To: design team
Subject: electric tracked utility carrier

Our customer hires and sells machines to landscapers, growers and small builders. They need a low, flat-deck electric carrier on tracks, led by an operator on foot, for ground where wheels sink. We plan 100 a year at a middling price. Their depots repair machines themselves, so wear parts must be catalogue items or quick to make, and tracks must be re-tensioned with ordinary spanners.

**Work**
- Payload 350 kg on the level; short 15 degree ramps with full load.
- Walking pace, at least 3 km/h; turns on the spot.
- 24 V, 1,600 W of rated drive power.
- 1.5 hours of driving on level ground at full load; recharged overnight by the depots' 24 V, 15 A chargers.
- Ground pressure under 30 kPa, loaded.

**Size**
- At most 1,650 mm long and 1,200 mm wide, for gates and trailers; at most 300 kg empty.
- Deck at least 1,000 by 850 mm, its top no higher than 460 mm.
- It must straddle a 110 mm stone midway between the tracks.
- Grip height between 850 and 1,100 mm.

**Loads**
- 500 N of lean or pull at the grip.
- 2,900 N upward at the front of one track, from a kerb at full load.
- 4,000 N at either recovery point.

**Surroundings**
Rain, mud, sand and a garden hose, and standing water 150 mm deep.

**Safety**
- The operator steers from behind or from beside the machine. Letting go of the steering control stops it.
- One blow must cut the drives without relying on software, and so must the operator falling away from the grip.
- It must hold itself on the ramp without power. A dead machine may roll only while someone keeps it released by hand.

Processes and suppliers are open.

**Design reasoning**

**1. What the ground and the ramp ask for**

I estimate the machine at 234 kg, but size it for 260, so 610 kg loaded.
- Ramp: 610 × 9.81 × sin 15° = 1,550 N, plus about 580 N of rolling drag at a tenth of the weight. That is 1,065 N a track.
- Ridge: if one axle a side carries everything at 2 g, each of its two wheels sees 610 × 9.81 × 2 / 4 = 3,000 N.
- Turning on the spot: 80 to 150 N m a sprocket, depending on the ground. This is an estimate, to be tested.

**2. Track length and width**

I take a stock 180 mm rubber track, 72 mm pitch, 33 links. Five road wheels 165 mm apart put 660 mm on the ground: 5,980 N / (2 × 0.66 × 0.18 m²) = 25 kPa. Four wheels at that pitch would give 34 kPa and fail.

The axles are rigid. Springs would spread the ridge load, but at walking pace I accept a harder ride for fewer wearing joints. Two plastic skids a side carry the track's upper run.

**3. A closed hull between the tracks**

An open frame with separate boxes would need a seal for each box. One welded steel tub, with a 2 mm floor and 3 mm sides, holds batteries, drives and power electrics. Its floor is 134 mm up. The seams are continuous and the drains plugged, so the lowest air opening is the fans' sill at 244 mm.

Two 12 V, 90 Ah AGM blocks sit side by side in front, and the drives sit at the rear. The blocks are 215 mm high, which largely sets the deck's height. Two fans blow past batteries and motors and out of louvres under the deck's overhang.

**4. One drive a track**

Separate motors steer by speed difference, without clutches or a differential. Laid end to end across the hull, two motors with brakes take 2 × (212 + 43) = 510 of the 598 mm inside. That leaves 44 mm for each in-line reducer, too short for a 30:1 ratio at this torque. So the motors lie lengthways, on right-angle reducers.

| At one sprocket | N m |
|---|---|
| 15° ramp: 1,065 N × 0.0917 m | 98 |
| Turn on the spot, estimate | up to 150 |
| Rated: 2.4 × 30 × 0.92 | 66 |
| Peak from rest: 7 × 30 × 0.88 | 185 |

A worm reducer passes about half its torque from rest: 7 × 30 × 0.5 = 105 N m, too little for a hard turn. It would also lock a dead machine. The 30:1 helical-hypoid unit can be driven backward, so a spring-applied 8 N m brake on each motor does the holding: 8 × 30 / 0.0917 = 2,600 N a track.

A flange bearing on the hull wall takes the track's pull, and the reducer behind it the overhung shaft's moment. A 6 mm plate and a post back that wall. The sprocket has eight teeth in 12 mm wear plate, welded to a plain steel hub.

**5. Wheels that straddle the guide horns**

Each axle carries two 125 mm wheels, one each side of the horns, on an aluminium hub with two 6204 bearings. At 24 wheels a machine, 2,400 a year, a mould pays. Glass-filled polyamide with 18 ribs has to carry the 3,000 N and keep its press fit in the wet; moulded wheels must be tested for both. Two screws hold each wheel against the horns' side thrust.

The stainless axle sees 3,000 × 27 / 785 mm³ = 103 MPa at its 20 mm journal.

**6. Tensioning through the side plate**

A fork carries each idler on a solid 30 mm square slider in greased acetal bushes, with 50 mm of travel. An M16 screw pushes it out. Its tension and lock nuts are reached with a 24 mm spanner through a slot in the side plate, with the panels on.

Fully out, the kerb bends the slider at the front bush: 2,900 × 212 / 4,500 mm³ = 137 MPa, in S355. A recoil spring would spare the track when a stone wedges in it. I have left it out for price, but what a wedged stone does to track, tension screw and drive shaft without it must be worked out before release.

**7. Deck and column**

The frame is 35 mm square tube. The deck is 3 mm aluminium with embossed bars, screwed onto a foam gasket that its rivet nuts' heads let squeeze from 3 to 2 mm.

The column's foot, post, handle and front sheets are one weldment on four M8 screws, so the handle has no other joint to work loose. A 500 N pull 633 mm above the foot's lower edge puts 500 × 633 / 53.5 / 2 = 3 kN on each upper screw. These pass through welded crush sleeves in the rear tube, which is S355 with a 2.5 mm wall where the other frame tubes are S235 with 1.5.

Each recovery hook is 6 mm S355. Under its slot 17 mm remain: 4,000 / 102 + 4,000 × 13.5 / 289 = 226 MPa. That leaves out the slot's curve: reckoned as a curved beam, its edge reaches about 377, over the 355 of yield. Plate of 8 mm, not drawn yet, would bring this to 283.

**8. Stopping, and moving a dead machine**

The joystick sits in a loose box on a cable, so the operator can walk behind or beside. It springs to centre. A stop switch on the column, with push button and lanyard, and a key switch lie in series with the coils of contactor and brakes. Either cuts the drives without software.

So does a latching stop button on the box, ahead of the stick, for an operator beside the machine who can't reach the column. It makes the box 180 mm long. One of its poles feeds contactor and left brake, 0.2 + 1 = 1.2 A, the other the right brake, 1 A. Each pin of the 12-pin plug bears 1.5 A.

One pull handle releases both brakes by Bowden cables. It has no lock, so the brakes close when it is let go.

**9. Processes for 100 machines a year**

- Deck: punched and embossed on a turret press, then folded. Handle: bent tube.
- Hull, plates, panels, column's sheets: laser-cut and folded, then welded or screwed. No dedicated tools; bends are straight, with a large radius only at the cover's two rear corners.
- Frame: sawn tube with square ends. Only the column's post is mitred.
- Axles, hubs, shafts, spacers, reducer mounts: turned.
- Wheels: injection moulded, with draft on rim, boss and ribs.
- Joystick box and lid: printed in nylon powder; too few for a mould.
- Gaskets: cut from foam sheet.
- Bought: tracks, motors, reducers, brakes, bearings, seals, batteries, controller, switches, fans, louvres and fasteners.

**10. Cables**

- Battery current runs in 25 mm² cable through a 150 A fuse, isolator and contactor to the controller. Motor leads are 10 mm².
- Thin leads are fused at their source.
- Controller, contactor, fuse block and board stand on a shelf 90 mm above the floor.
- The column harness and both brake cables pass the rear wall in glands. The brake cables have slack bows, so that their sheaths can follow the levers.

**Assembly**

1. Weld and coat the chassis; set rivet nuts and drain plugs.
2. Lower in the equipment shelf, then each drive; bolt the drives through their flange bearings.
3. Fit shafts, sprockets, louvres, bushes and skids.
4. Slide in the forks; lift the road axles into the inner plates' open slots.
5. Work the tracks on, fit side plates and panels, then tension.
6. Fit the front-wall electrics, fans, guard and batteries.
7. Bolt on the column, connect the cables, close the deck.

**Service**

- Track tension and slider grease: through the side plate's front slot.
- Road wheels: side panel, side plate and track off, inner axle nuts loosened; the axles then drop out.
- Batteries and electrics: deck off, eighteen screws.

**Check against the brief**

| Target | Verdict |
|---|---|
| 350 kg payload | To be tested as a whole, and the moulded wheels at 3,000 N. The axles' 103 MPa at 2 g is under 303 stainless's 190, but the notch at their shoulders has still to be reckoned in |
| 15° ramp | Met for short climbs: 98 of 185 N m; how long the motors give that before they run hot is to be tested. Steady pull holds only about 8° |
| Holding on the ramp | Met: 5,200 N of brake against 1,550 |
| 3 km/h | Met: 107 rpm × 0.576 m = 3.7 km/h |
| Turning on the spot | To be tested |
| 24 V, 1,600 W | Met: two 800 W motors |
| 1.5 h driving | To be tested: 600 N × 1.03 m/s / 0.7 = 880 W, plus 70 W for controls; three quarters of 2,160 Wh would last 1.7 h |
| Overnight charge | Met: 90 Ah / 15 A = 6 h, plus topping up |
| 30 kPa | Met on average: 25 |
| 1,650 × 1,200 mm | Met: 1,475 with the idlers fully out, by 1,062 over screw heads |
| 300 kg | Met by estimate: 234, at most 260; to be weighed |
| Deck 1,000 × 850, 460 high | Met: 1,215 × 960 at its narrow ends, 413 high over the bars |
| 110 mm stone | Met midway: 132 under the drain plugs. Beside each track the inner plate hangs to 80 |
| Grip height | Met: 968 to 1,007 |
| 500 N at the grip | To be tested: I estimate 230 MPa at the sleeves' welds. In S235 that would be almost the rear tube's yield, too little under a leaning operator; S355 gives 355 / 230 = 1.5 against yield for a slightly dearer tube |
| 2,900 N kerb | Slider met: 137 MPa of the 345 at which S355 this thick yields; the fork's welds and the track frame to be tested |
| 4,000 N recovery | Open: about 377 MPa at the hook's slot against 355, so it needs the 8 mm plate; its weld to be tested |
| Rain, mud, sand, hose, 150 mm of water | To be tested; openings start at 244, but the wheels' sealed bearings, 105 up, stand under water and need their own trial in mud |
| Stop, steering and hand release | Met at the column, by push button and, if the operator falls away, by lanyard, and beside the machine by the box's own stop button; without it, an operator out of the column's reach could only let go of the stick, which misses the one blow. Stopping when the stick is let go also needs the board's software, to be tested |
| Ordinary spanners, catalogue or quickly made wear parts | Met for tensioning, tracks, bearings, sprockets and skids; missed for the wheels, which need our mould. Spares must be turned from acetal bar to fit the same hub, as plain nylon would swell loose in the wet; they will be heavier, and have to be tested at 3,000 N. A worn sprocket takes its welded hub with it |
| Middling price | Not costed; parts and labour for 100 a year have to be added up before release |

I have still to draw the turned spare wheel, so the model below lacks it. Its section has to be worked out, and a fit that stays tight on the aluminium hub in summer heat. I won't release the machine until such wheels have held their 3,000 N.

design.py (build123d, millimetres) builds the pieces and their assembly, and ends with product, the parts list, where each made piece names the folder of its shop programs. Its other words: bodies: what moves as one, the first standing still; joins: how the copies of a body hold; joints: a tree, each at 0 in the pose drawn; stops: copies that meet at the end of a range; couples: gears, screws, belts and cables; followers: pushed along until they touch; rolls: how it runs on the floor; cables: drawn only; order: each copy with the way it comes from, and how far; show: about six seconds of the product at work; along: threaded on before the wire is fixed; carries: the load of its use; yearly: how many are made in a year; spec: the ratings, loads, sizes and flows of such a product; drives: what moves each axis; tools: tool points with their payload. Part 1 of 5:

FILE: design.py
"""Electric tracked utility carrier: a flat deck on two rubber tracks, with a control column and a loose joystick box.
x runs from the idlers to the column, with 0 at the middle road wheel. The operator faces -x, so the left side is -y."""

import math

from build123d import *


SIDES = (-1, 1)  # left, right
X, Y, Z = Vector(1, 0, 0), Vector(0, 1, 0), Vector(0, 0, 1)
UP = (Align.CENTER, Align.CENTER, Align.MIN)
DOWN = (Align.CENTER, Align.CENTER, Align.MAX)
CLEAR = {3: 3.4, 5: 5.5, 6: 6.6, 8: 9, 10: 11, 12: 13, 16: 17}  # clearance holes
PITCH = {3: 0.5, 5: 0.8, 6: 1, 8: 1.25, 10: 1.5, 12: 1.75, 16: 2}  # ISO metric coarse
WELD_NUT = {6: (11, 5, 8, 0.75), 10: (17, 8, 12.5, 1.15)}  # DIN 929: flats, height, hole for its collar, collar's height
LEAD_IN = 0.5

# Rubber track 180 x 72 x 33
TRACK_Y = 410
TRACK_W, TRACK_PITCH, TRACK_LINKS = 180, 72, 33
BELT, LUG = 18, 24
CORD = 2  # steel cords over the running face
BAR_D, HORN, SLOT_W = 26, 22, 26  # forged drive bars, guide horns and tooth windows
SAG_R = 260  # the belt bows out between idler and first road wheel; this draws it 0.6% longer than its 33 pitches
SKID, SKID_L, SKID_Y, SKID_RAMP, CROWN_R = 30, 560, 48, 30, 400  # square plastic bars that lift the upper run by 3 and keep its horns 8 off the frame
SKID_SCREWS, SKID_SCREW, SKID_SCREW_L, SKID_PILOT, SKID_GROWS = (-210, 0, 210), 5.5, 19, 4.4, 4  # the outer screws stand in slots
SKID_FLAT = SKID_L - 2 * SKID / math.tan(math.radians(SKID_RAMP))

# Wheels and axles
WHEEL_D, WHEEL_W, WHEEL_GAP = 125, 40, 60
WHEEL_WALL, WHEEL_RIB, WHEEL_RIBS = 3, 2.2, 18
WHEEL_BORE, WHEEL_LIP_D, WHEEL_DISH = 53, 41, 7
AXLE_Z = LUG + BELT + WHEEL_D / 2
WHEEL_PITCH = 165
WHEEL_X = [k * WHEEL_PITCH for k in range(-2, 3)]
IDLER_X, IDLER_Z = -488, 235
BEARING_D, BEARING_OD, BEARING_W, BEARING_RING = 20, 47, 14, 28.6  # 6204-2RS
HUB_HALF, HUB_BORE, HUB_D = 66, 41, WHEEL_BORE + 0.1
WHEEL_BOSS, WHEEL_SCREW_IN = 20, 7  # two M6 screws through the boss keep each wheel on its hub against the horns
WHEEL_SLOT_D, WHEEL_SLOT_AT = 25, 36.5  # they stand in slots round the boss, so that the wheel may be pressed on 7 degrees out either way
HUB_SEAT = BEARING_OD - 0.02  # N7
AXLE_D, AXLE_JOURNAL, AXLE_END, AXLE_THREAD = 26, BEARING_D - 0.01, 23, 12
END_FLOAT, AXLE_RUN_OUT = 0.15, 3  # the nuts, at 40 N m, clamp the axle's ends; each inner ring has this play to shoulder and spacer, so that no clamp load reaches the balls
AXLE_HEX, AXLE_HEX_L, AXLE_PILOT, AXLE_PILOT_L, AXLE_MOUTH = 6, 7, 6.2, 9, 7.4  # a key in either end holds the axle while its lock nuts run on or off
IDLER_TAP, IDLER_DRILL = 22, 28
SPACER_D, SPACER_BORE = 26, 20.2

# Sprocket and its shaft
SPROCKET_X, SPROCKET_Z = 420, 207
TEETH, SPROCKET_T, TOOTH_TIP, TOOTH_FLANK, TOOTH_ROUND = 8, 12, 101, 25, 7
PITCH_R = TEETH * TRACK_PITCH / (2 * math.pi)
POCKET_R, POCKET_ANGLE = BAR_D / 2 + 1.5, 12.5
SPROCKET_HUB_D, SPROCKET_SEAT_D, SPROCKET_HUB_L = 58, 50, 50
SHAFT_D, SHAFT_INNER_D, SHAFT_COLLAR_D, SHAFT_FIT = 30, 25, 36, 0.04  # the nickel takes half of the fit
SHAFT_TAP, SHAFT_DRILL = 24, 30
KEY_W, KEY_H, KEY_SUNK, KEY_PROUD = 8, 7, 4, 3.3  # DIN 6885
SPROCKET_KEY_L, REDUCER_KEY_L = 40, 63
END_WASHER_D, END_WASHER_T = 50, 4
SLINGER_D, SLINGER_T, SLINGER_GRIP, SLINGER_GAP = 76, 3, 1, 2  # rubber, stretched on the shaft and clear of the bearing

# Hull
HULL_Y, HULL_FLOOR, HULL_TOP = 302, 134, 371
HULL_REAR, HULL_REAR_CREASE = 672, 331
HULL_FRONT, HULL_FRONT_CREASE = -532, 231
TUB_T, HULL_SIDE_T = 2, 3
FLOOR_Z = HULL_FLOOR + TUB_T
FLOOR_FRONT, FLOOR_REAR = HULL_FRONT + HULL_FRONT_CREASE - HULL_FLOOR, HULL_REAR - HULL_REAR_CREASE + HULL_FLOOR  # 45 degree slopes
HULL_OUTLINE = [(HULL_FRONT, HULL_TOP), (HULL_FRONT, HULL_FRONT_CREASE), (FLOOR_FRONT, HULL_FLOOR), (FLOOR_REAR, HULL_FLOOR), (HULL_REAR, HULL_REAR_CREASE), (HULL_REAR, HULL_TOP)]
HOOK_T, HOOK_Z, HOOK_H, HOOK_ROOT, HOOK_TIP = 6, 243, 42, 552, 691
HOOK_SLOT_X, HOOK_SLOT_Z, HOOK_SLOT_W, HOOK_SLOT_ANGLE = 664, 265, 10, 138
RATING_W, RATING_H, RATING_T, RATING_Y, RATING_Z = 84, 50, 1, -221, 300
DRIVE_PLATE_T, DRIVE_PLATE_W, DRIVE_PLATE_MARGIN = 6, 150, 5
SHAFT_HOLE = 50
OUTLET_X, OUTLET_Z, OUTLETS, OUTLET_PITCH, OUTLET_W, OUTLET_H = 169, 334, 3, 76, 66, 46  # the cooling air leaves above the motors, under the deck's overhang
LOUVRE_L, LOUVRE_W, LOUVRE_T, LOUVRE_RISE, LOUVRE_BLADES, LOUVRE_BLADE_L, LOUVRE_PITCH = 260, 64, 1, 8, 4, 222, 12
LOUVRE_HOLES = [(i * 122, j * 24) for i in SIDES for j in SIDES]
GUARD_HALF, GUARD_DEEP, GUARD_FOOT, GUARD_LIP, GUARD_T, GUARD_GAP = 270, 45, 27, 15, 2, 1  # bumper and air hood on the front wall
GUARD_Z, GUARD_H = 301, 136
GUARD_STUDS = [(i * 284, GUARD_Z + j * 45) for i in SIDES for j in SIDES]

# Deck frame and deck
TUBE, TUBE_WALL = 35, 1.5
REAR_TUBE_WALL, REAR_TUBE_CORNER = 2.5, 2 * TUBE_WALL  # it carries the column; outside it is like the other tubes (EN 10305-5: corners of 1.5 walls at most)
TUBE_Z = HULL_TOP + TUBE / 2
FRAME_Y = 480
FRAME_X, FRAME_L = (HULL_FRONT + HULL_REAR) / 2, HULL_REAR - HULL_FRONT
OUTER_RAIL_Y, INNER_RAIL_Y = FRAME_Y - TUBE / 2, HULL_Y + 3 - TUBE / 2
END_TUBE_X = (HULL_FRONT + TUBE / 2, HULL_REAR - TUBE / 2)
CROSS_X, OUTRIGGER_X = (-405, 10), (-150, 290)  # 36 of room for a hand at each end of the batteries
HULL_POST_X, HULL_POST_L = (-285, CROSS_X[1], SPROCKET_X - (DRIVE_PLATE_W + TUBE) / 2), HULL_TOP - FLOOR_Z  # they back the track frame's ends and middle, and the drive plate
GAS_D, GAS_PITCH, GAS_HOLES = 16, 64, 8  # charging gas leaves just under the deck, by 16 cm2 of holes in cross tubes, front tube and front skirt
SPINE_X, SPINE_L = (CROSS_X[1] + END_TUBE_X[1]) / 2, END_TUBE_X[1] - CROSS_X[1] - TUBE
SLEEVE_D, SLEEVE_HOLE, SLEEVE_WALL = 20, 20, 5  # crush sleeves for the bolts that pass through a tube, driven into its drilled holes and welded
RIVET_NUT_HOLE, RIVET_NUT_HEAD, RIVET_NUT_RIM, RIVET_NUT_L, RIVET_NUT_THREAD = 9, 13, 2, 14, 6.5  # M6; the deck is screwed down onto their heads, which squeezes the gasket by a third
GASKET_T, GASKET_W, BEARER_W = 3, 28, 14
DECK_T, DECK_Y, DECK_SKIRT, DECK_NOTCH = 3, 526, 38, 102
DECK_Z = HULL_TOP + TUBE + RIVET_NUT_RIM + DECK_T
SKIRT_SCREW_Y = 340
RAIL_SCREWS, END_SCREWS = [(k - 1.5) * 250 for k in range(4)], [s * y for s in SIDES for y in (100, INNER_RAIL_Y)]  # round the hull's mouth, between the tread's bars
SKIRT_PLAY = 3  # the front skirt hangs free of the frame
TREAD_PITCH, TREAD_L, TREAD_W, TREAD_H, SKIRT_TREAD_L, SKIRT_TREAD_DROP = 50, 36, 4, 1.5, 12, 23

# Track frame, side plate and flared panel
PLATE_T, PLATE_HALF = 4, 84  # the two plates' inner faces from the track's middle
INNER_PLATE_Y, SIDE_PLATE_Y = TRACK_Y - PLATE_HALF - PLATE_T / 2, TRACK_Y + PLATE_HALF + PLATE_T / 2
PLATE_BOTTOM, PLATE_FRONT, PLATE_REAR, PLATE_KNEE, PLATE_TOP = 80, -366, 347, 168, 268
PLATE_NECK_FRONT, PLATE_NECK_REAR = (-309, 202), (322, 233)
SLOT_WIDTH, SLOT_BOTTOM, SLOT_TOP, PEEP_D, PEEP_Z = 50, 170, 242, 23, 173
WINDOWS, WINDOW_H, WINDOW_Z = ((-205, 50), (-35, 120), (85, 50)), 55, 216
PANEL_X, PANEL_T, PANEL_Y = 10, 2, 528
PANEL_FOOT, PANEL_KNEE, PANEL_RETURN = 233, 273, 24
PANEL_FOOT_HALF, PANEL_CREASE_HALF, PANEL_TIP_HALF = 316, 350, 506
PANEL_BOLT_PITCH, PANEL_BOLT_Z = 187, 250
PANEL_BOLT_X = [PANEL_X + (k - 1.5) * PANEL_BOLT_PITCH for k in range(4)]
PANEL_SCREWS = ((446, 396), (424, 372))  # from the panel's middle
BRACKET_T, BRACKET_X, BRACKET_L, BRACKET_Z, BRACKET_H, BRACKET_CORNER = 5, 398, 60, 360, 44, 25
TOP_T, TOP_Z, TOP_L, TOP_FLANGE = 3, 270, 604, 35
PACKER_H, PACKER_L = 40, 660
PACKER_W = INNER_PLATE_Y - PLATE_T / 2 - HULL_Y
BULKHEAD_T, BULKHEAD_H, BULKHEAD_X = 3, 66, (-245, -115, 45, 200)
BULKHEAD_LEG, BULKHEAD_TOE = 36, 6  # a 45 degree leg runs down the inner plate to below the packer's top, and bears on the hull through it

# Tensioner
ARM_T, ARM_H, ARM_NOSE, ARM_L, ARM_ROUND = 6, 44, 22, 166, 14
IDLER_HALF, ARM_PLAY = 72, 0.2  # room for the coat and for the idler to go in
ARM_HALF = IDLER_HALF + ARM_PLAY
BRIDGE_X, BRIDGE_WALL = ARM_L - 4 - TUBE / 2, 3  # from the idler's axis
SLIDER, SLIDER_ROUND, SLIDER_L = 30, 3, 267  # solid bright bar, zinc plated
SLIDER_X = IDLER_X + BRIDGE_X + TUBE / 2
GUIDE, GUIDE_WALL, GUIDE_PLAY, VENT_D = 40, 2, 0.4, 5
BUSH_L, BUSH_FLANGE, BUSH_PLAY = 32, 3, 0.2  # an acetal bush in each end of the guide carries and wipes the slider, with grease between the two
PIP_HOLE, PIP_H, PIP_IN = 6, 0.6, 18
NIPPLE_D, NIPPLE_L, NIPPLE_Z = 6, 5.5, -8  # in the middle of the guide's outer wall: a grease gun reaches it through the side plate's front slot, above the tension nut
COLLAR, COLLAR_T, COLLAR_BACK = 58, 6, 5  # keeps the guide's mouth from spreading
TENSION_IN, TENSION_OUT, TENSION_SCREW, TENSION_SCREW_L = 42, 8, 16, 200
TENSION_Y, TENSION_Z = 52, -34  # from the slider's axis: close behind the side plate's front slot, in which a 24 mm spanner swings 40 degrees
LUG_T, LUG_W, LUG_H, NUT_ROOM = 20, 30, 64, 34
STOP_SCREW_X, STOP_HEAD, STOP_TAP, STOP_DRILL = SLIDER_X + SLIDER_L - 10, 10, 9, 13
GUIDE_X0, GUIDE_X1 = SLIDER_X + TENSION_IN + BUSH_FLANGE, STOP_SCREW_X - STOP_HEAD / 2 - TENSION_OUT - BUSH_FLANGE
GUIDE_X, GUIDE_L = (GUIDE_X0 + GUIDE_X1) / 2, GUIDE_X1 - GUIDE_X0
THRUST_T, THRUST_X, THRUST_EAR = 10, WHEEL_X[1], 36

# Drive: size 50 hypoid reducer, IEC 80 B14 motor
RATIO, INPUT_OFFSET = 30, 57
REDUCER_FOOT, REDUCER_TOP, REDUCER_FACE, REDUCER_HALF, REDUCER_BELL, BELL_T = 60, 95, 43.5, 46, 132.5, 7  # from the output's middle
REDUCER_SPIGOT, REDUCER_PCD, REDUCER_RING, REDUCER_TAP, HOLLOW_D = 70, 85, 100, 14, 40
PINION_D, GEAR_D = 30, 83
MOTOR_D, MOTOR_L, MOTOR_FLANGE, MOTOR_PCD, MOTOR_SPIGOT, MOTOR_SHAFT, MOTOR_SHAFT_L = 110, 212, 120, 100, 80, 19, 40  # IEC 80 B14
MOTOR_STUDS, MOTOR_STUD_TOP = ((-14, 165), (14, 165)), 84
MOUNT_D, MOUNT_T, MOUNT_SPIGOT, MOUNT_SPIGOT_L, MOUNT_BORE, MOUNT_RECESS = 138, 30, 62, 5, 34, 3.5
MOUNT_CBORE, MOUNT_CBORE_DEPTH, SEAL_DEPTH = 14, 17, 7.5
MOUNT_Y = HULL_Y - HULL_SIDE_T - DRIVE_PLATE_T - MOUNT_T
REDUCER_Y = MOUNT_Y - REDUCER_FACE
SHAFT_Y = REDUCER_Y - REDUCER_HALF + 1  # inner end, 1 short of the hollow shaft's
SLINGER_Y = HULL_Y + 40.2 + SLINGER_GAP  # the UCF206 is 40.2 high
SPROCKET_HUB_Y = TRACK_Y - SPROCKET_HUB_L / 2
SHAFT_STEPS = [y - SHAFT_Y for y in (REDUCER_Y + REDUCER_HALF, SLINGER_Y + SLINGER_T, SPROCKET_HUB_Y, SPROCKET_HUB_Y + SPROCKET_HUB_L - 1)]
SPROCKET_KEY_Z = (SHAFT_STEPS[2] + SHAFT_STEPS[3]) / 2
LEVER_Z, LEVER_L, LEVER_W, LEVER_PIN, LEVER_SWING = 33, 81, 8, 6, 10  # the brake's hand release
LEVER_EYE_Z, ROPE_HOLE = SPROCKET_Z + INPUT_OFFSET + LEVER_L, 3
ANCHOR_T, ANCHOR_W = 3, 24

# Batteries and electrics
BATTERY_L, BATTERY_W, BATTERY_H, BATTERY_X, BATTERY_Y = 307, 170, 215, sum(CROSS_X) / 2, 85  # the largest that this case comes
POST_X, POST_Y, POST_H = 125, 50, 14  # battery terminals
TRAY_T, TRAY_LIP, TRAY_PLAY, TRAY_RIM = 2, 25, 0.5, 35
STRAP_W, STRAP_HALF, STRAP_FOOT, STRAP_STUD_Y = 50, BATTERY_W + TRAY_PLAY, 34, 191
PAD_T, PAD_L, PAD_SQUEEZE = 10, 320, 3.5  # foam takes up the batteries' 2 mm of scatter in height
BATTERY_Z, TRAY_END = FLOOR_Z + TRAY_T, BATTERY_L / 2 + TRAY_PLAY + TRAY_T
FLOOR_TUBE_W, FLOOR_TUBE_H, FLOOR_TUBE_WALL, FLOOR_TUBE_L = 20, 40, 2, 2 * (HULL_Y - HULL_SIDE_T)  # one at each end of the tray takes the batteries' weight to the hull's sides
FLOOR_TUBE_X, FLOOR_TUBE_HOLES = [BATTERY_X + s * (TRAY_END + FLOOR_TUBE_W / 2) for s in SIDES], [(s * 210, VENT_D) for s in SIDES]
DRAIN_D, DRAINS = 25, [(FLOOR_FRONT + 30, 0), (FLOOR_REAR - 23, 0)] + [(BATTERY_X, s * 272) for s in SIDES]  # in each bay of the floor; plugged, and opened to wash the hull out
PLUG_OD, PLUG_BORE, PLUG_LIP, PLUG_SKIN = 31, 19, 2, 0.8
SHELF_X, SHELF_L, SHELF_HALF, SHELF_H, SHELF_FOOT, SHELF_T = 245, 370, 92, 90, 30, 3  # keeps the electrics clear of any water on the floor
SHELF_Z = FLOOR_Z + SHELF_H
SHELF_STUDS = [(SHELF_X + i * 165, j * 110) for i in SIDES for j in SIDES]
CONTACTOR_X, CONTACTOR_D, CONTACTOR_H, CONTACTOR_EARS, CONTACTOR_STUDS = 105, 58, 58, 38, 15
CONTROLLER_X, CONTROLLER_L, CONTROLLER_W, CONTROLLER_H, CONTROLLER_WAYS = 365, 120, 160, 48, 17
CONTROLLER_HOLES = [(i * 52, j * 52) for i in SIDES for j in SIDES]
UNIT_FOOT = 4
FUSE_BLOCK_Y, FUSE_BLOCK_L, FUSE_BLOCK_W, FUSE_BLOCK_H, FUSE_BLOCK_EARS, FUSE_BLOCK_WAYS = -68, 44, 30, 30, 30, 14  # beside the contactor
BOARD_X, BOARD_L, BOARD_W, BOARD_T = 222, 100, 150, 1.6
CASE_L, CASE_W, CASE_H, CASE_LID_H, CASE_WALL, CASE_ROUND = 130, 180, 50, 10, 3, 8  # the board's sealed case
CASE_BOSS, CASE_PILLAR, CASE_TAP, CASE_SEAT, CASE_EAR = 6, 12, 8, 4, 14
CASE_SCREWS, CASE_EARS = [[(i * x, j * y) for i in SIDES for j in SIDES] for x, y in ((57, 82), (72, 40))]
ENTRY_Z, ENTRY_PITCH, ENTRY_D, ENTRY_PROUD = 38, 18, 14, 3  # six membrane entries in each end
ENTRY_LEADS = {-1: {"control": 2.5, "precharge": 2.5, "left fan": 3, "ground": 2.5, "left brake": 5, "controller": 5},
               1: {"contactor": 4, "charger": 2.5, "right fan": 3, "right brake": 5, "joystick": 4, "column": 7}}  # from front to rear, with their diameters
BOARD_HOLES, BOARD_HOLE = [(i * (BOARD_L / 2 - 5), j * (BOARD_W / 2 - 5)) for i in SIDES for j in (-1, 0, 1)], 3.2
BOARD_Z = SHELF_Z + CASE_WALL + CASE_BOSS
BOARD_PLUGS = {"supply": (-41, -52), "contactor": (-41, -18), "charger": (-41, 18), "left fan": (-28, -67), "right fan": (-28, 67), "left brake": (24, -66), "right brake": (24, 66),
               "column": (41, 52), "joystick": (41, 20), "controller": (41, -20)}
CLINCH_HOLE = 6.4
ISOLATOR_Z, FUSE_Z, CHARGE_Y, CHARGE_Z, BREAKER_Z = 320, 262, 230, 275, 318  # on the front wall
ISOLATOR_WINDOW, CHARGE_WINDOW = (90, 72), (56, 92)  # a hand reaches them through the guard
FAN_Y, FAN_Z, FAN_INLET, FILTER, FILTER_T, FILTER_H = 135, 301, 114, 124, 3, 12  # two fans blow in at the front wall
ISOLATOR_HOLE, ISOLATOR_SCREWS, ISOLATOR_STUDS, FUSE_EARS, FUSE_STUDS = 52, 36, 17, 58, 25
CLIPS = [(x, s * 225) for s in SIDES for x in (-255, -140)]
CLIP_D, CLIP_REACH, CLIP_T = 20, 20, 3
STRAP_STUDS, STUD_D, STUD_L = [(BATTERY_X, s * STRAP_STUD_Y) for s in SIDES], 6, 16  # flush-head clinch studs
PANEL_HOLE, GLAND_HOLE = 22.3, 16.2  # IEC 60947-5-1 controls; M16 gland
HULL_GLAND_Y, ROPE_GLAND_Y, BAND_Z = 68, (98, 128), 350  # for the harness and the two brake cables

# Column
POST_FOOT, POST_LEAN, POST_L, POST_WALL = (713, 0, 340), 3, 668, 2
HANDLE_D, HANDLE_WALL, HANDLE_L, HANDLE_W, HANDLE_R, HANDLE_TILT = 28, 2, 186, 328, 56, 12
POST_MITRE, POST_OVER, CAP_T = HANDLE_TILT + POST_LEAN, 15, 2
FOOT_T, FOOT_W, FOOT_Z, FOOT_H, FOOT_BOLT_Y, CHEEK_T = 6, 96, 335, 70, 35, 4
CHEEK_TOP, CHEEK_LAND, CHEEK_INSET = 437, 10, 6  # the post is welded between the cheeks, which leave a land for the bead on its sides and on the foot
BACKING_T, BACKING_H = 4, 30  # spreads the foot's lower bolts over the hull's wall
COVER_AT, COVER_T, COVER_R, COVER_H = Vector(702, 0, 333), 2, 18, 608
COVER_HALF, COVER_DEEP = 35, 95  # at its foot
COVER_FLARE, COVER_RAKE, COVER_LEAN = 5.8, 6.1, 1.1  # sides, back and open edge, from upright
COVER_SCREW_Z, COVER_SCREW_IN = (127, 527), 15
COVER_WASHER = 15, 5.3, 1  # ISO 7093, M5
FRONT_Z0, FRONT_Z1, FRONT_FLANGE = 112, 567, 27
SOCKET_Y, SOCKET_Z, HARNESS_Y, HARNESS_Z = 40, 330, 33, 190
BLOCK_Y, BLOCK_Z, BLOCK_W, BLOCK_H, BLOCK_WAYS, BLOCK_PITCH, BLOCK_SCREWS = 42, 440, 26, 12, 12, 10, 68  # the column's terminal block
CONSOLE_KNEE, CONSOLE_SLOPE, CONSOLE_SIDE, CONSOLE_APRON = 48, 18, 24, 82
CONSOLE_SCREW_Y, CONSOLE_SCREW_Z, DIAL_Y, DIAL_Z = 50, 556, 62, 589
RELEASE_Y, RELEASE_Z, RELEASE_OUT, RELEASE_EDGE, RELEASE_T = 50, 427, 30, 20, 3  # the brakes' release handle and its bracket, on the column's deck side
RELEASE_PULL, RELEASE_STEM_D, RELEASE_STEM, RELEASE_COLLAR = 14, 12, 30, 10
STOP_AT, LAMP_AT = (12, 0), (76, 55)  # on the console, from its knee
STOP_TRAVEL, STOP_DOME, STOP_STEM, STOP_CLIP_D, STOP_CLIP_EYE = 5, 14, 12, 24, 22
BUTTON_D, BUTTON_H, BUTTON_STEM, BUTTON_TRAVEL, STOP_FLANGE = 20, 12, 8, 4, 2

# Joystick box
BOX_AT = Vector(579.5, -387, DECK_Z + TREAD_H)
BOX_L, BOX_W, BOX_H, LID_H, BOX_WALL, BOX_ROUND = 180, 70, 44, 14, 3, 6
BOX_SCREWS = [(i * 81.5, j * 27.5) for i in SIDES for j in SIDES]
BOX_RIM, BOX_RIM_H, BOX_BOSS, BOX_PILOT, LID_SEAT = 6, 11, 8, 2.2, 5
GROOVE_W, GROOVE_DEPTH, TONGUE_W, TONGUE_H, LID_GASKET_T = 3, 3.4, 2, 1.4, 3  # the box's tongue presses a third into the foam in the lid's groove
STICK_GASKET_T, STICK_GAP = 1.5, 1
BOX_KNOB_Y, BOX_GLAND_Y, BOX_PORT_Z = -14, 17.5, 18
BOX_STOP_X, BOX_STOP_RIM, BOX_BUTTON_D = -65, 6, 40  # the box's own stop button, ahead of the stick
STICK_X, STICK_FLANGE, STICK_FLANGE_T, STICK_BODY, STICK_SCREWS, STICK_H, STICK_BALL, STICK_TILT = -4.5, 46, 6, 34, 36, 68, 14, 20
STICK_HOLES = [Vector(i, j) * (STICK_SCREWS / 2) for i in SIDES for j in SIDES]


def tan(degrees):
    return math.tan(math.radians(degrees))


def polar(radius, degrees):
    return Vector(radius * math.cos(math.radians(degrees)), radius * math.sin(math.radians(degrees)))


def at(point, way, across=None):
    """A place whose z points along way, and whose x along across."""
    return Plane(origin=point, z_dir=way, x_dir=across).location


def outward(side, x, y, z):
    """A place on one side of the machine whose z points out of it, and whose x points up."""
    return at((x, side * y, z), Y * side, Z)


def folded(points, t):
    """Section of sheet t thick along a line of corners in its middle, bent to an inside radius of t."""
    points = [Vector(p) for p in points]
    ways = [(b - a).normalized() for a, b in zip(points, points[1:])]
    across = [Vector(-w.Y, w.X) * (t / 2) for w in ways]
    with BuildSketch() as section:
        with BuildLine():
            for side in SIDES:
                here = points[0] + across[0] * side
                for k, corner in enumerate(points[1:-1]):
                    setback = 1.5 * t * tan(ways[k].get_angle(ways[k + 1]) / 2)
                    start = corner - ways[k] * setback + across[k] * side
                    Line(here, start)
                    here = corner + ways[k + 1] * setback + across[k + 1] * side
                    TangentArc(start, here, tangent=ways[k])
                Line(here, points[-1] + across[-1] * side)
            for k in (0, -1):
                Line(points[k] - across[k], points[k] + across[k])
        make_face()
    face = section.face()
    return face if face.normal_at().Z > 0 else -face


def flange(start, end, top, face, stub, leg, t):
    """A flange along the outside corner from start to end, with a stub of the sheet that it hangs on. top, face: the two outside normals."""
    plane = Plane(origin=start, z_dir=end - start, x_dir=top)
    lean = top.dot(face)
    back, down = (top * lean - face).normalized(), (face * lean - top).normalized()
    line = [back * stub - top * (t / 2), (top + face) * (-t / 2 / (1 + lean)), down * leg - face * (t / 2)]
    return Solid.extrude(plane * folded([(p.dot(plane.x_dir), p.dot(plane.y_dir)) for p in line], t), end - start)


def skin(body, near):
    """A face of body, or the one nearest to a point, and all faces that run on from it without a crease."""
    faces = body.faces()
    found = [near if isinstance(near, Face) else min(faces, key=lambda f: f.distance_to(near))]
    for face in found:
        for other in faces:
            seams = [e @ 0.5 for e in face.edges() if any(e.is_same(o) for o in other.edges())]
            if seams and not any(other.is_same(f) for f in found) and face.normal_at(seams[0]).dot(other.normal_at(seams[0])) > 0.9999:
                found.append(other)
    return Shell(found)


def turned(outline):
    """A round body from its half section (radius, z)."""
    with BuildPart() as body:
        with BuildSketch(Plane.XZ):
            Polygon(*outline, align=None)
        revolve(axis=Axis.Z)
    return body.part


def box_section(w, h, wall, corner=None):
    """Cold-formed hollow section, EN 10305-5."""
    corner = corner or 2 * wall
    with BuildSketch() as section:
        RectangleRounded(w, h, corner)
        RectangleRounded(w - 2 * wall, h - 2 * wall, corner - wall, mode=Mode.SUBTRACT)
    return section.sketch


def tube(length, w=TUBE, h=TUBE, wall=TUBE_WALL, holes=(), nuts=(), corner=None):
    """Box tube along x about its middle, drilled across y at (x, diameter), and through one wall for a rivet nut at (x, the way that wall faces)."""
    with BuildPart() as piece:
        extrude(Plane.YZ * box_section(w, h, wall, corner), amount=length / 2, both=True)
        for x, d in holes:
            with Locations((x, 0, 0)):
                Cylinder(d / 2, w, rotation=(90, 0, 0), mode=Mode.SUBTRACT)
        for x, way in nuts:
            with Locations(at(X * x, way)):
                Cylinder(RIVET_NUT_HOLE / 2, w, align=UP, mode=Mode.SUBTRACT)
    return piece.part


# ---- Bought units: flange bearing UCF206, spring-applied brake, shaft seal and fan

FLANGE_BEARING_UNIT_A = 108  # side of the flange
FLANGE_BEARING_UNIT_W = 80  # hub diameter at the flange
FLANGE_BEARING_UNIT_E = 83  # bolt spacing
FLANGE_BEARING_UNIT_HOLE = 12  # bolt hole
FLANGE_BEARING_UNIT_G = 14  # flange thickness
FLANGE_BEARING_UNIT_HUB = 31  # height of the housing
FLANGE_BEARING_UNIT_I = 18  # height of the bearing's middle
FLANGE_BEARING_UNIT_BORE = 30  # shaft diameter
FLANGE_BEARING_UNIT_SEAT = 62  # ball seat of the insert
FLANGE_BEARING_UNIT_B = 38.1  # inner ring's length
FLANGE_BEARING_UNIT_SHORT = 15.9  # inner ring from the middle to its short end
FLANGE_BEARING_UNIT_BO = 19  # insert's outer ring width
FLANGE_BEARING_UNIT_RIM = 39.7  # inner ring's outside
FLANGE_BEARING_UNIT_GRUB = 6  # two grub screws, 120 degrees apart
FLANGE_BEARING_UNIT_END = 5  # grub screws from the long end
GRUB_L, GRUB_Z = 5, FLANGE_BEARING_UNIT_I - FLANGE_BEARING_UNIT_SHORT + FLANGE_BEARING_UNIT_B - FLANGE_BEARING_UNIT_END
GRUBS = [at(polar((SHAFT_D - SHAFT_FIT) / 2 + GRUB_L, turn) + Z * GRUB_Z, polar(1, turn)) for turn in (-150, -30)]


def make_flange_bearing_unit_housing():
    with BuildPart() as housing:
        with BuildSketch():
            RectangleRounded(FLANGE_BEARING_UNIT_A, FLANGE_BEARING_UNIT_A, (FLANGE_BEARING_UNIT_A - FLANGE_BEARING_UNIT_E) / 2)
        extrude(amount=FLANGE_BEARING_UNIT_G)
        fillet(housing.edges().group_by(Axis.Z)[-1], 1.5)
        with Locations((0, 0, FLANGE_BEARING_UNIT_G)):
            Cone(FLANGE_BEARING_UNIT_W / 2 - 0.5, 0.46 * FLANGE_BEARING_UNIT_W, FLANGE_BEARING_UNIT_HUB - FLANGE_BEARING_UNIT_G, align=UP)
        with Locations(Pos(0, 0, (FLANGE_BEARING_UNIT_G + FLANGE_BEARING_UNIT_HUB) / 2 + 1) * Rot(0, 0, -90) * Rot(0, 90, 0)):  # the grease nipple
            Cylinder(3.5, FLANGE_BEARING_UNIT_W / 2 + 4, align=UP)
            Cylinder(2.2, FLANGE_BEARING_UNIT_W / 2 + 8, align=UP)
        with Locations((0, 0, FLANGE_BEARING_UNIT_I)):
            Sphere(FLANGE_BEARING_UNIT_SEAT / 2 + 0.05, mode=Mode.SUBTRACT)  # the insert swivels in this seat
        with Locations((0, 0, FLANGE_BEARING_UNIT_I / 2)):
            Box(FLANGE_BEARING_UNIT_SEAT + 0.1, FLANGE_BEARING_UNIT_BO + 0.6, FLANGE_BEARING_UNIT_I, mode=Mode.SUBTRACT)  # the insert goes in here, turned on edge
        Cylinder(0.42 * FLANGE_BEARING_UNIT_A, 0.7 * FLANGE_BEARING_UNIT_G, mode=Mode.SUBTRACT)  # the back is hollow
        with GridLocations(FLANGE_BEARING_UNIT_E, FLANGE_BEARING_UNIT_E, 2, 2):
            Cylinder(FLANGE_BEARING_UNIT_HOLE / 2, 3 * FLANGE_BEARING_UNIT_G, mode=Mode.SUBTRACT)
    return housing.part


def make_flange_bearing_unit_outer_ring():
    with BuildPart() as ring:
        with Locations((0, 0, FLANGE_BEARING_UNIT_I)):
            Sphere(FLANGE_BEARING_UNIT_SEAT / 2)
            Cylinder(FLANGE_BEARING_UNIT_SEAT, FLANGE_BEARING_UNIT_BO, mode=Mode.INTERSECT)
            Cylinder(FLANGE_BEARING_UNIT_RIM / 2 + 0.05, FLANGE_BEARING_UNIT_BO, mode=Mode.SUBTRACT)
            with Locations((0, 0, -FLANGE_BEARING_UNIT_BO / 2), (0, 0, FLANGE_BEARING_UNIT_BO / 2)):
                Cylinder(0.2 * FLANGE_BEARING_UNIT_RIM + 0.3 * FLANGE_BEARING_UNIT_SEAT, 2.4, mode=Mode.SUBTRACT)  # the seals lie a little deep
    return ring.part


def make_flange_bearing_unit_inner_ring():
    with BuildPart() as ring:
        with Locations((0, 0, FLANGE_BEARING_UNIT_I - FLANGE_BEARING_UNIT_SHORT)):
            Cylinder(FLANGE_BEARING_UNIT_RIM / 2, FLANGE_BEARING_UNIT_B, align=UP)
        chamfer(ring.edges().filter_by(GeomType.CIRCLE), 0.6)
        Cylinder(FLANGE_BEARING_UNIT_BORE / 2, 3 * FLANGE_BEARING_UNIT_B, mode=Mode.SUBTRACT)
        with Locations(GRUBS):
            Cylinder(FLANGE_BEARING_UNIT_GRUB / 2, 2 * GRUB_L, align=DOWN, mode=Mode.SUBTRACT)
    return ring.part


SPRING_BRAKE_OD = 103  # coil body's diameter
SPRING_BRAKE_L = 42.8  # length from the mounting face
SPRING_BRAKE_PCD = 90  # circle of the three mounting screws
SPRING_BRAKE_HOLE = 5.3  # hole for a mounting screw
SPRING_BRAKE_SLEEVE = 9  # diameter of the spacer sleeves round the screws
SPRING_BRAKE_FLANGE = 0  # thickness of the steel flange on z = 0; 0 if the disc rubs on the machine's own face
SPRING_BRAKE_DISC = 7  # friction disc's thickness
SPRING_BRAKE_PLATE = 6  # armature plate's thickness
SPRING_BRAKE_GAP = 0.2  # air gap when braked
SPRING_BRAKE_BORE = 14  # hub's bore, H7
SPRING_BRAKE_KEY = 5  # keyway's width
SPRING_BRAKE_KH = 2.3  # keyway's depth in the hub
SPRING_BRAKE_HUB = 30  # hub's outer diameter
SPRING_BRAKE_HL = 20  # hub's length
SPRING_BRAKE_WIRE = 1.6  # lead's outer diameter
DUST_RING_T, DUST_RING_L, BRAKE_RECESS = 2, 19, 0.8


def spring_brake_helper(d, low, high):
    """Upright round bars where the three screws pass."""
    with BuildPart() as bars:
        with Locations(*[(SPRING_BRAKE_PCD / 2 * math.cos(math.radians(a)), SPRING_BRAKE_PCD / 2 * math.sin(math.radians(a)), (low + high) / 2) for a in (90, 210, 330)]):
            Cylinder(d / 2, high - low)
    return bars.part


def make_spring_brake_body():
    low = SPRING_BRAKE_FLANGE + SPRING_BRAKE_DISC + SPRING_BRAKE_PLATE + SPRING_BRAKE_GAP
    with BuildPart() as body:
        with Locations((0, 0, (low + SPRING_BRAKE_L) / 2)):
            Cylinder(SPRING_BRAKE_OD / 2, SPRING_BRAKE_L - low)
        chamfer(body.edges().group_by(Axis.Z)[-1], 0.01 * SPRING_BRAKE_OD)
        with Locations((0, 0, SPRING_BRAKE_L)):
            Cylinder(SPRING_BRAKE_PCD * 0.36, 2 * BRAKE_RECESS, mode=Mode.SUBTRACT)  # shallow recess on the back
        add(spring_brake_helper(SPRING_BRAKE_SLEEVE, 0, low + 1))
        if SPRING_BRAKE_FLANGE:
            with Locations((0, 0, SPRING_BRAKE_FLANGE / 2)):
                Cylinder(SPRING_BRAKE_OD / 2, SPRING_BRAKE_FLANGE)
        with Locations((0, 0, SPRING_BRAKE_L / 2)):
            Cylinder(SPRING_BRAKE_HUB / 2 + 0.5, SPRING_BRAKE_L, mode=Mode.SUBTRACT)
        add(spring_brake_helper(SPRING_BRAKE_HOLE, 0, SPRING_BRAKE_L), mode=Mode.SUBTRACT)
        with Locations((0, -SPRING_BRAKE_OD / 2, low + 0.3 * (SPRING_BRAKE_L - low))):
            Box(2 * SPRING_BRAKE_WIRE + 1, 6, SPRING_BRAKE_WIRE + 1, mode=Mode.SUBTRACT)  # where the leads come out
        with Locations([at(X * s * SPRING_BRAKE_OD / 2 + Z * LEVER_Z, X * s) for s in SIDES]):
            Cylinder(LEVER_PIN / 2 + 0.05, 10, mode=Mode.SUBTRACT)
    return body.part


def make_spring_brake_lever():
    """The hand release: a yoke on two pins, with an eye for its rope. The rods by which it lifts the plate, and its switch, are left out"""
    inside = SPRING_BRAKE_OD / 2 + 2.5
    with BuildPart() as lever:
        with BuildSketch():
            Circle(inside + 3)
            with Locations((0, LEVER_W / 2)):
                Rectangle(2 * SPRING_BRAKE_OD, SPRING_BRAKE_OD, align=(Align.CENTER, Align.MIN), mode=Mode.SUBTRACT)
            with Locations((0, -LEVER_L / 2)):
                SlotCenterToCenter(LEVER_L, 12, rotation=90)
            Circle(inside, mode=Mode.SUBTRACT)
            with Locations((0, -LEVER_L)):
                Circle(ROPE_HOLE / 2, mode=Mode.SUBTRACT)
        extrude(amount=LEVER_W / 2, both=True)
        with Locations([at(X * s * (inside + 2), X * s) for s in SIDES]):
            Cylinder(LEVER_PIN / 2, 9.4, align=DOWN)
    return lever.part


def make_spring_brake_plate():
    low = SPRING_BRAKE_FLANGE + SPRING_BRAKE_DISC
    with BuildPart() as plate:
        with Locations((0, 0, low + SPRING_BRAKE_PLATE / 2)):
            Cylinder(SPRING_BRAKE_OD / 2 - 0.5, SPRING_BRAKE_PLATE)
            Cylinder(SPRING_BRAKE_HUB / 2 + 0.5, SPRING_BRAKE_PLATE, mode=Mode.SUBTRACT)
        add(spring_brake_helper(SPRING_BRAKE_SLEEVE + 0.4, low, low + SPRING_BRAKE_PLATE), mode=Mode.SUBTRACT)  # it slides on the sleeves
    return plate.part


def make_spring_brake_rotor():
    with BuildPart() as rotor:
        with Locations((0, 0, SPRING_BRAKE_FLANGE + SPRING_BRAKE_DISC / 2)):
            Cylinder((SPRING_BRAKE_PCD - SPRING_BRAKE_SLEEVE) / 2 - 1, SPRING_BRAKE_DISC)
        with Locations((0, 0, SPRING_BRAKE_FLANGE + SPRING_BRAKE_HL / 2)):
            Cylinder(SPRING_BRAKE_HUB / 2, SPRING_BRAKE_HL)
            Cylinder(SPRING_BRAKE_BORE / 2, SPRING_BRAKE_HL, mode=Mode.SUBTRACT)
            Box(SPRING_BRAKE_KEY, SPRING_BRAKE_BORE / 2 + SPRING_BRAKE_KH, SPRING_BRAKE_HL, align=(Align.CENTER, Align.MIN, Align.CENTER), mode=Mode.SUBTRACT)
    return rotor.part


def make_brake_dust_ring():
    """Grips the coil body and lies on the motor's end, over disc, plate and air gap."""
    return ring(SPRING_BRAKE_OD + 2 * DUST_RING_T, SPRING_BRAKE_OD, DUST_RING_L)


def make_brake_cap():
    """Shuts the coil body's bore; z = 0 is the floor of its recess."""
    r = SPRING_BRAKE_HUB / 2 + 0.5
    return turned([(0, -6), (r - LEAD_IN, -6), (r, LEAD_IN - 6), (r, 0), (r + 4, 0), (r + 4, 1.5), (0, 1.5)])


def make_spring_brake_leads():
    low = SPRING_BRAKE_FLANGE + SPRING_BRAKE_DISC + SPRING_BRAKE_PLATE + SPRING_BRAKE_GAP
    with BuildPart() as leads:  # the first 15 mm of about 300
        with Locations(*[Location((x, -SPRING_BRAKE_OD / 2 - 6, low + 0.3 * (SPRING_BRAKE_L - low)), (90, 0, 0)) for x in (-0.55 * SPRING_BRAKE_WIRE, 0.55 * SPRING_BRAKE_WIRE)]):
            Cylinder(SPRING_BRAKE_WIRE / 2, 17.5)
    return leads.part


SHAFT_SEAL_D = 30  # shaft diameter
SHAFT_SEAL_OD = 47  # outer diameter, of the housing's bore
SHAFT_SEAL_W = 7  # width
SHAFT_SEAL_DUST = 1  # dust lips: 0 for type A, 1 for type AS


def make_shaft_seal_seal():
    r, h, w = SHAFT_SEAL_D / 2, (SHAFT_SEAL_OD - SHAFT_SEAL_D) / 2, SHAFT_SEAL_W  # h is the room between shaft and housing
    ring = [(0.93, 0), (1, 0.1), (1, 0.9), (0.93, 1), (0.76, 1), (0.72, 0.95), (0.72, 0.28)]
    # the lip touches the shaft at 0.72 of the width: steep (45 deg) on the oil side, shallow (25 deg) on the air side
    lip = [(0.3, 0.28), (0.25, 0.42), (0.3, 0.56), (0.3, 0.76), (0.36, 0.8), (0.36, 0.88), (0.3, 0.95), (0.23, 0.95), (0, 0.72), (0.205, 0.28), (0.22, 0)]
    with BuildPart() as seal:
        with BuildSketch(Plane.XZ):
            with BuildLine():
                Polyline(*[(r + a * h, b * w) for a, b in ring], *[(r + a * w, b * w) for a, b in lip], close=True)
            make_face()
            with Locations((r + 0.34 * w, 0.66 * w)):
                Circle(0.07 * w)  # the garter spring, in its groove, a little to the air side of the edge
            if SHAFT_SEAL_DUST:
                with BuildLine():
                    Polyline(*[(r + a * w, b * w) for a, b in [(0.25, 0.02), (0.25, 0.2), (0, 0.1), (0, 0.04)]], close=True)
                make_face()
        revolve(axis=Axis.Z)
    return seal.part


FAN_S, FAN_T, FAN_FLANGE = 120, 38, 5  # side and depth of the frame; the air leaves at z = 0
FAN_PITCH, FAN_HOLE, FAN_BORE, FAN_HUB, FAN_ARM, FAN_BLADES, FAN_WIRE = 105, 4.3, 115.6, 54, 4.5, 5, 1.6
FAN_SCREWS = [Vector(i, j) * (FAN_PITCH / 2) for i in SIDES for j in SIDES]
FAN_LEAD = Vector(0, -FAN_S / 2 - 12, FAN_WIRE / 2)


def make_fan_frame():
    with BuildPart() as frame:
        with BuildSketch(Plane.XY, Plane.XY.offset(FAN_T - FAN_FLANGE)):
            RectangleRounded(FAN_S, FAN_S, 6)
        extrude(amount=FAN_FLANGE)
        Cylinder(FAN_S / 2 - 0.2, FAN_T, align=UP)
        Cylinder(FAN_BORE / 2, FAN_T, align=UP, mode=Mode.SUBTRACT)
        with BuildSketch():  # the motor's base on its four struts
            Circle(FAN_HUB / 2)
            for turn in (0, 90):
                Rectangle(FAN_BORE + 1, FAN_ARM, rotation=turn)
        extrude(amount=FAN_ARM)
        with Locations(FAN_SCREWS):
            Cylinder(FAN_HOLE / 2, FAN_T, align=UP, mode=Mode.SUBTRACT)
        with Locations([at(FAN_LEAD + X * s * 0.55 * FAN_WIRE, Y) for s in SIDES]):  # the first 12 mm of its leads
            Cylinder(FAN_WIRE / 2 - 0.1, 13, align=UP)
    return frame.part


def make_fan_rotor():
    low, high, tip = FAN_ARM + 0.1, FAN_T - 0.5, FAN_BORE / 2 - 1.5
    with BuildPart() as blade:
        for r, lean in ((FAN_HUB / 2 - 6, 52), (tip + 2, 28)):
            half = 0.45 * (high - low) / math.sin(math.radians(lean))
            with BuildSketch(Plane((r, 0, (low + high) / 2), (0, *tuple(polar(1, lean))[:2]), X)):
                with BuildLine():
                    ThreePointArc((-half, 0), (0, 0.14 * half + 1.3), (half, 0))
                    ThreePointArc((half, 0), (0, 0.14 * half), (-half, 0))
                make_face()
        loft()
        Cylinder(tip, 2 * FAN_T, mode=Mode.INTERSECT)
    with BuildPart() as rotor:
        with Locations((0, 0, low)):
            Cylinder(FAN_HUB / 2, high - low, align=UP)
        fillet(rotor.edges().group_by(Axis.Z)[-1], 1)
        with PolarLocations(0, FAN_BLADES):
            add(blade.part)
    return rotor.part


def make_fan_filter():
    """z = 0 is the wall's outer face."""
    with BuildPart() as grille:
        with BuildSketch():
            RectangleRounded(FILTER, FILTER, 8)
            with Locations(FAN_SCREWS):
                Circle(CLEAR[5] / 2, mode=Mode.SUBTRACT)
        extrude(amount=FILTER_T)
        Cylinder(FAN_INLET / 2 + 3, FILTER_H, align=UP)
        Cylinder(FAN_INLET / 2, FILTER_H - FILTER_T, align=UP, mode=Mode.SUBTRACT)
        with BuildSketch():
            with GridLocations(0, 8, 1, 13):
                Rectangle(FAN_INLET, 6)
            Circle(FAN_INLET / 2 - 1, mode=Mode.INTERSECT)
        extrude(amount=FILTER_H, mode=Mode.SUBTRACT)
    return grille.part


def make_filter_mat():
    """Open-pored foam in the grille, which passes the air and keeps out sand and spray"""
    with BuildPart() as mat:
        Cylinder(FAN_INLET / 2, FILTER_H - FILTER_T, align=UP)
    return mat.part


# ---- Hull

BEARING_BOLTS = [(SPROCKET_X + i * FLANGE_BEARING_UNIT_E / 2, SPROCKET_Z + j * FLANGE_BEARING_UNIT_E / 2) for i in SIDES for j in SIDES]
FOOT_BOLTS = [(s * FOOT_BOLT_Y, z) for z in (BAND_Z, TUBE_Z) for s in SIDES]

def make_hull_tub():
    half, skew = TUB_T / 2, TUB_T / 2 * tan(22.5)
    inward = [(half, 0), (half, skew), (skew, half), (-skew, half), (-half, skew), (-half, 0)]
    with BuildPart() as tub:
        extrude(Plane.XZ * folded([(x + dx, z + dz) for (x, z), (dx, dz) in zip(HULL_OUTLINE, inward)], TUB_T), amount=HULL_Y - HULL_SIDE_T, both=True)
        with BuildSketch(Plane.YZ.offset(HULL_FRONT)):  # isolator, breaker, charge socket, fans, fuse and guard
            with Locations((0, ISOLATOR_Z)):
                Circle(ISOLATOR_HOLE / 2)
                with GridLocations(2 * ISOLATOR_SCREWS, 0, 2, 1):
                    Circle(CLEAR[5] / 2)
            with Locations((CHARGE_Y, BREAKER_Z), (CHARGE_Y, CHARGE_Z)):
                Circle(PANEL_HOLE / 2)
            with Locations([(s * FAN_Y, FAN_Z) for s in SIDES]):
                Circle(FAN_INLET / 2)
                with Locations(FAN_SCREWS):
                    Circle(CLEAR[5] / 2)
            with Locations([(s * FUSE_EARS, FUSE_Z) for s in SIDES] + GUARD_STUDS):
                Circle(STUD_D / 2)
        extrude(amount=TUB_T, mode=Mode.SUBTRACT)
        with BuildSketch(Plane.XY.offset(HULL_FLOOR)):
            with Locations(SHELF_STUDS + STRAP_STUDS + CLIPS):
                Circle(STUD_D / 2)
            with Locations(DRAINS):
                Circle(DRAIN_D / 2)
        extrude(amount=TUB_T, mode=Mode.SUBTRACT)
        with BuildSketch(Plane.YZ.offset(HULL_REAR)):  # column foot and glands
            with Locations(FOOT_BOLTS[:2]):
                Circle(CLEAR[8] / 2)
            with Locations([(y, BAND_Z) for y in (HULL_GLAND_Y, *ROPE_GLAND_Y)]):
                Circle(GLAND_HOLE / 2)
        extrude(amount=-TUB_T, mode=Mode.SUBTRACT)
    return tub.part


def make_hull_side():
    with BuildPart() as side:
        with BuildSketch(Plane.XZ) as outline:
            Polygon(*HULL_OUTLINE, align=None)
            fillet([v for v in outline.vertices() if v.Y < HULL_TOP - 1], 2 * TUB_T)
            with Locations((SPROCKET_X, SPROCKET_Z)):
                Circle(SHAFT_HOLE / 2, mode=Mode.SUBTRACT)
            with Locations(BEARING_BOLTS):
                Circle(CLEAR[10] / 2, mode=Mode.SUBTRACT)
            with Locations((OUTLET_X, OUTLET_Z)):
                with GridLocations(OUTLET_PITCH, 0, OUTLETS, 1):
                    RectangleRounded(OUTLET_W, OUTLET_H, 6, mode=Mode.SUBTRACT)
                with Locations(LOUVRE_HOLES):
                    Circle(5 / 2, mode=Mode.SUBTRACT)  # M5
        extrude(amount=HULL_SIDE_T / 2, both=True)
    return side.part


def make_hull_post():
    """Stands between floor and inner rail, and takes the track frame's moment off the hull side"""
    return tube(HULL_POST_L)


def make_floor_tube():
    return tube(FLOOR_TUBE_L, FLOOR_TUBE_W, FLOOR_TUBE_H, FLOOR_TUBE_WALL, FLOOR_TUBE_HOLES)


def make_front_guard():
    """Takes a knock before the controls do, and hoods the fans, which draw from under it; z = 0 is the wall, and x is up"""
    relief = 3 * GUARD_T
    with BuildPart() as guard:
        extrude(hat(GUARD_HALF, GUARD_DEEP, GUARD_FOOT, GUARD_T), amount=GUARD_H / 2 - relief, both=True)
        for way, leg in ((X, GUARD_DEEP - GUARD_GAP), (-X, GUARD_LIP)):
            add(flange(*[way * (GUARD_H / 2) + Vector(0, s * (GUARD_HALF - relief), GUARD_DEEP) for s in SIDES], Z, way, 2 * relief, leg, GUARD_T))
        with BuildSketch():
            with Locations([(z - GUARD_Z, y) for y, z in GUARD_STUDS]):
                Circle(CLEAR[6] / 2)
            for y, z, (width, height) in ((0, ISOLATOR_Z, ISOLATOR_WINDOW), (CHARGE_Y, (CHARGE_Z + BREAKER_Z) / 2, CHARGE_WINDOW)):
                with Locations((z - GUARD_Z, y)):
                    RectangleRounded(height, width, 15)
        extrude(amount=GUARD_DEEP, mode=Mode.SUBTRACT)
    return guard.part


def make_louvre():
    """z = 0 is the wall, and x is up; the mesh behind its blades is left out"""
    drop, t = LOUVRE_PITCH - LOUVRE_T, LOUVRE_T
    with BuildPart() as louvre:
        with BuildSketch():
            RectangleRounded(LOUVRE_W, LOUVRE_L, 4)
            with Locations([(up, along) for along, up in LOUVRE_HOLES]):
                Circle(CLEAR[5] / 2, mode=Mode.SUBTRACT)
        extrude(amount=t)
        for inset, mode in ((0, Mode.ADD), (t, Mode.SUBTRACT)):
            with BuildSketch(Plane.XZ):
                with GridLocations(LOUVRE_PITCH, 0, LOUVRE_BLADES, 1):
                    Polygon((-drop / 2, 0), (drop / 2, 0), (drop / 2, t - inset / 2), (-drop / 2, t + LOUVRE_RISE - inset), align=None)
            extrude(amount=LOUVRE_BLADE_L / 2 - inset, both=True, mode=mode)
    return louvre.part


def make_drain_plug():
    """z = 0 is the floor's underside"""
    with BuildPart() as plug:
        with Locations((0, 0, PLUG_LIP / 2), (0, 0, -TUB_T - PLUG_LIP / 2)):
            Cylinder(PLUG_OD / 2, PLUG_LIP)
        fillet(plug.edges(), 0.4 * PLUG_LIP)
        Cylinder(DRAIN_D / 2, TUB_T, align=DOWN)
        with Locations((0, 0, PLUG_LIP - PLUG_SKIN)):
            Cylinder(PLUG_BORE / 2, TUB_T + 2 * PLUG_LIP, align=DOWN, mode=Mode.SUBTRACT)
    return plug.part


def make_rope_anchor():
    """Hangs from the rear cross tube and holds the end of a brake cable's rope"""
    with BuildPart() as anchor:
        with BuildSketch(Plane.YZ):
            Circle(ANCHOR_W / 2)
            Rectangle(ANCHOR_W, HULL_TOP - LEVER_EYE_Z, align=(Align.CENTER, Align.MIN))
            Circle(ROPE_HOLE / 2, mode=Mode.SUBTRACT)
        extrude(amount=ANCHOR_T / 2, both=True)
    return anchor.part


def make_drive_plate():
    """Stiffens the hull side between bearing and reducer, and centres the reducer mount"""
    front, rear = SPROCKET_X - DRIVE_PLATE_W / 2, SPROCKET_X + DRIVE_PLATE_W / 2
    low, high, corner = FLOOR_Z + DRIVE_PLATE_MARGIN, HULL_TOP - DRIVE_PLATE_MARGIN, FLOOR_REAR - DRIVE_PLATE_MARGIN
    with BuildPart() as plate:
        with BuildSketch(Plane.XZ) as outline:
            Polygon((front, low), (corner, low), (rear, low + rear - corner), (rear, TOP_Z), (SPROCKET_X - 25, high), (front, high), align=None)
            fillet(outline.vertices(), 8)
            with Locations((SPROCKET_X, SPROCKET_Z)):
                Circle(MOUNT_SPIGOT / 2 + 0.15, mode=Mode.SUBTRACT)
            with Locations(BEARING_BOLTS):
                Circle(CLEAR[10] / 2, mode=Mode.SUBTRACT)
        extrude(amount=DRIVE_PLATE_T / 2, both=True)
    return plate.part


def make_tow_hook():
    top = HOOK_Z + HOOK_H
    with BuildPart() as hook:
        with BuildSketch(Plane.XZ) as outline:
            Polygon((HOOK_ROOT, HOOK_Z), (HOOK_TIP, HOOK_Z), (HOOK_TIP, top), (HOOK_ROOT + HOOK_H, top), align=None)
            fillet(outline.vertices().group_by(Axis.X)[-1], 10)
            fillet(outline.vertices().sort_by(Axis.X)[0], 2)
            with Locations(Vector(HOOK_SLOT_X, HOOK_SLOT_Z) + polar(HOOK_H / 2, HOOK_SLOT_ANGLE)):
                SlotCenterToCenter(HOOK_H, HOOK_SLOT_W, rotation=HOOK_SLOT_ANGLE, mode=Mode.SUBTRACT)
            fillet([v for v in outline.vertices() if abs(v.Y - top) < 0.01 and v.X < HOOK_SLOT_X], 2)
        extrude(amount=HOOK_T / 2, both=True)
    return hook.part


def make_rating_plate():
    with BuildPart() as plate:
        with BuildSketch():
            RectangleRounded(RATING_W, RATING_H, 2)
        extrude(amount=RATING_T)
    return plate.part


# ---- Deck frame and deck

END_TUBE_L, INNER_RAIL_L = 2 * FRAME_Y - 2 * TUBE, FRAME_L - 2 * TUBE
CROSS_L, OUTRIGGER_L = 2 * INNER_RAIL_Y - TUBE, OUTER_RAIL_Y - INNER_RAIL_Y - TUBE
GAS_VENTS = [((k - (GAS_HOLES - 1) / 2) * GAS_PITCH, GAS_D) for k in range(GAS_HOLES)]
REAR_TUBE_HOLES = [(s * FOOT_BOLT_Y, SLEEVE_HOLE) for s in SIDES]
RAIL_NUTS, FRONT_TUBE_NUTS = [(x, Z) for x in RAIL_SCREWS], [(y, Z) for y in END_SCREWS]
REAR_TUBE_NUTS = FRONT_TUBE_NUTS + [(s * SKIRT_SCREW_Y, -Y) for s in SIDES]
DECK_HOLES = [(FRAME_X + x, s * INNER_RAIL_Y) for s in SIDES for x in RAIL_SCREWS] + [(x, y) for x in END_TUBE_X for y in END_SCREWS]
DECK_FRONT, DECK_REAR = HULL_FRONT - SKIRT_PLAY - DECK_T, HULL_REAR + RIVET_NUT_RIM + DECK_T
DECK_EDGE = [(DECK_FRONT + 2 * DECK_T, FRAME_Y), (PANEL_X - PANEL_TIP_HALF, DECK_Y), (PANEL_X + PANEL_TIP_HALF, DECK_Y), (DECK_REAR - 2 * DECK_T, FRAME_Y)]


def make_outer_rail():
    return tube(FRAME_L)


def make_inner_rail():
    return tube(INNER_RAIL_L, nuts=RAIL_NUTS)


def make_front_tube():
    return tube(END_TUBE_L, holes=GAS_VENTS, nuts=FRONT_TUBE_NUTS)


def make_rear_tube():
    return tube(END_TUBE_L, wall=REAR_TUBE_WALL, holes=REAR_TUBE_HOLES, nuts=REAR_TUBE_NUTS, corner=REAR_TUBE_CORNER)


def make_cross_tube():
    return tube(CROSS_L, holes=GAS_VENTS)


def make_spine():
    return tube(SPINE_L)


def make_outrigger():
    return tube(OUTRIGGER_L)


def make_column_sleeve():
    """Takes a bolt's pull between the two walls of a tube"""
    with BuildPart() as sleeve:
        with BuildSketch():
            Circle(SLEEVE_D / 2)
            Circle(SLEEVE_D / 2 - SLEEVE_WALL, mode=Mode.SUBTRACT)
        extrude(amount=-TUBE)
    return sleeve.part


def make_deck_gasket():
    """A ring round the hull's mouth keeps rain and sand out; narrow bearers keep the deck from rattling on the other tubes"""
    with BuildPart() as gasket:
        with BuildSketch():
            for y, width in ((INNER_RAIL_Y, GASKET_W), (OUTER_RAIL_Y, BEARER_W)):
                with Locations([(FRAME_X, s * y) for s in SIDES]):
                    Rectangle(FRAME_L - TUBE + width, width)
                with Locations([(x, 0) for x in END_TUBE_X]):
                    Rectangle(width, 2 * y)
            with Locations([(x, 0) for x in CROSS_X]):
                Rectangle(BEARER_W, 2 * INNER_RAIL_Y)
            with Locations((SPINE_X, 0)):
                Rectangle(SPINE_L + TUBE, BEARER_W)
            with Locations(DECK_HOLES):
                Circle(RIVET_NUT_HEAD / 2 + 0.5, mode=Mode.SUBTRACT)
        extrude(amount=GASKET_T)
    return gasket.part
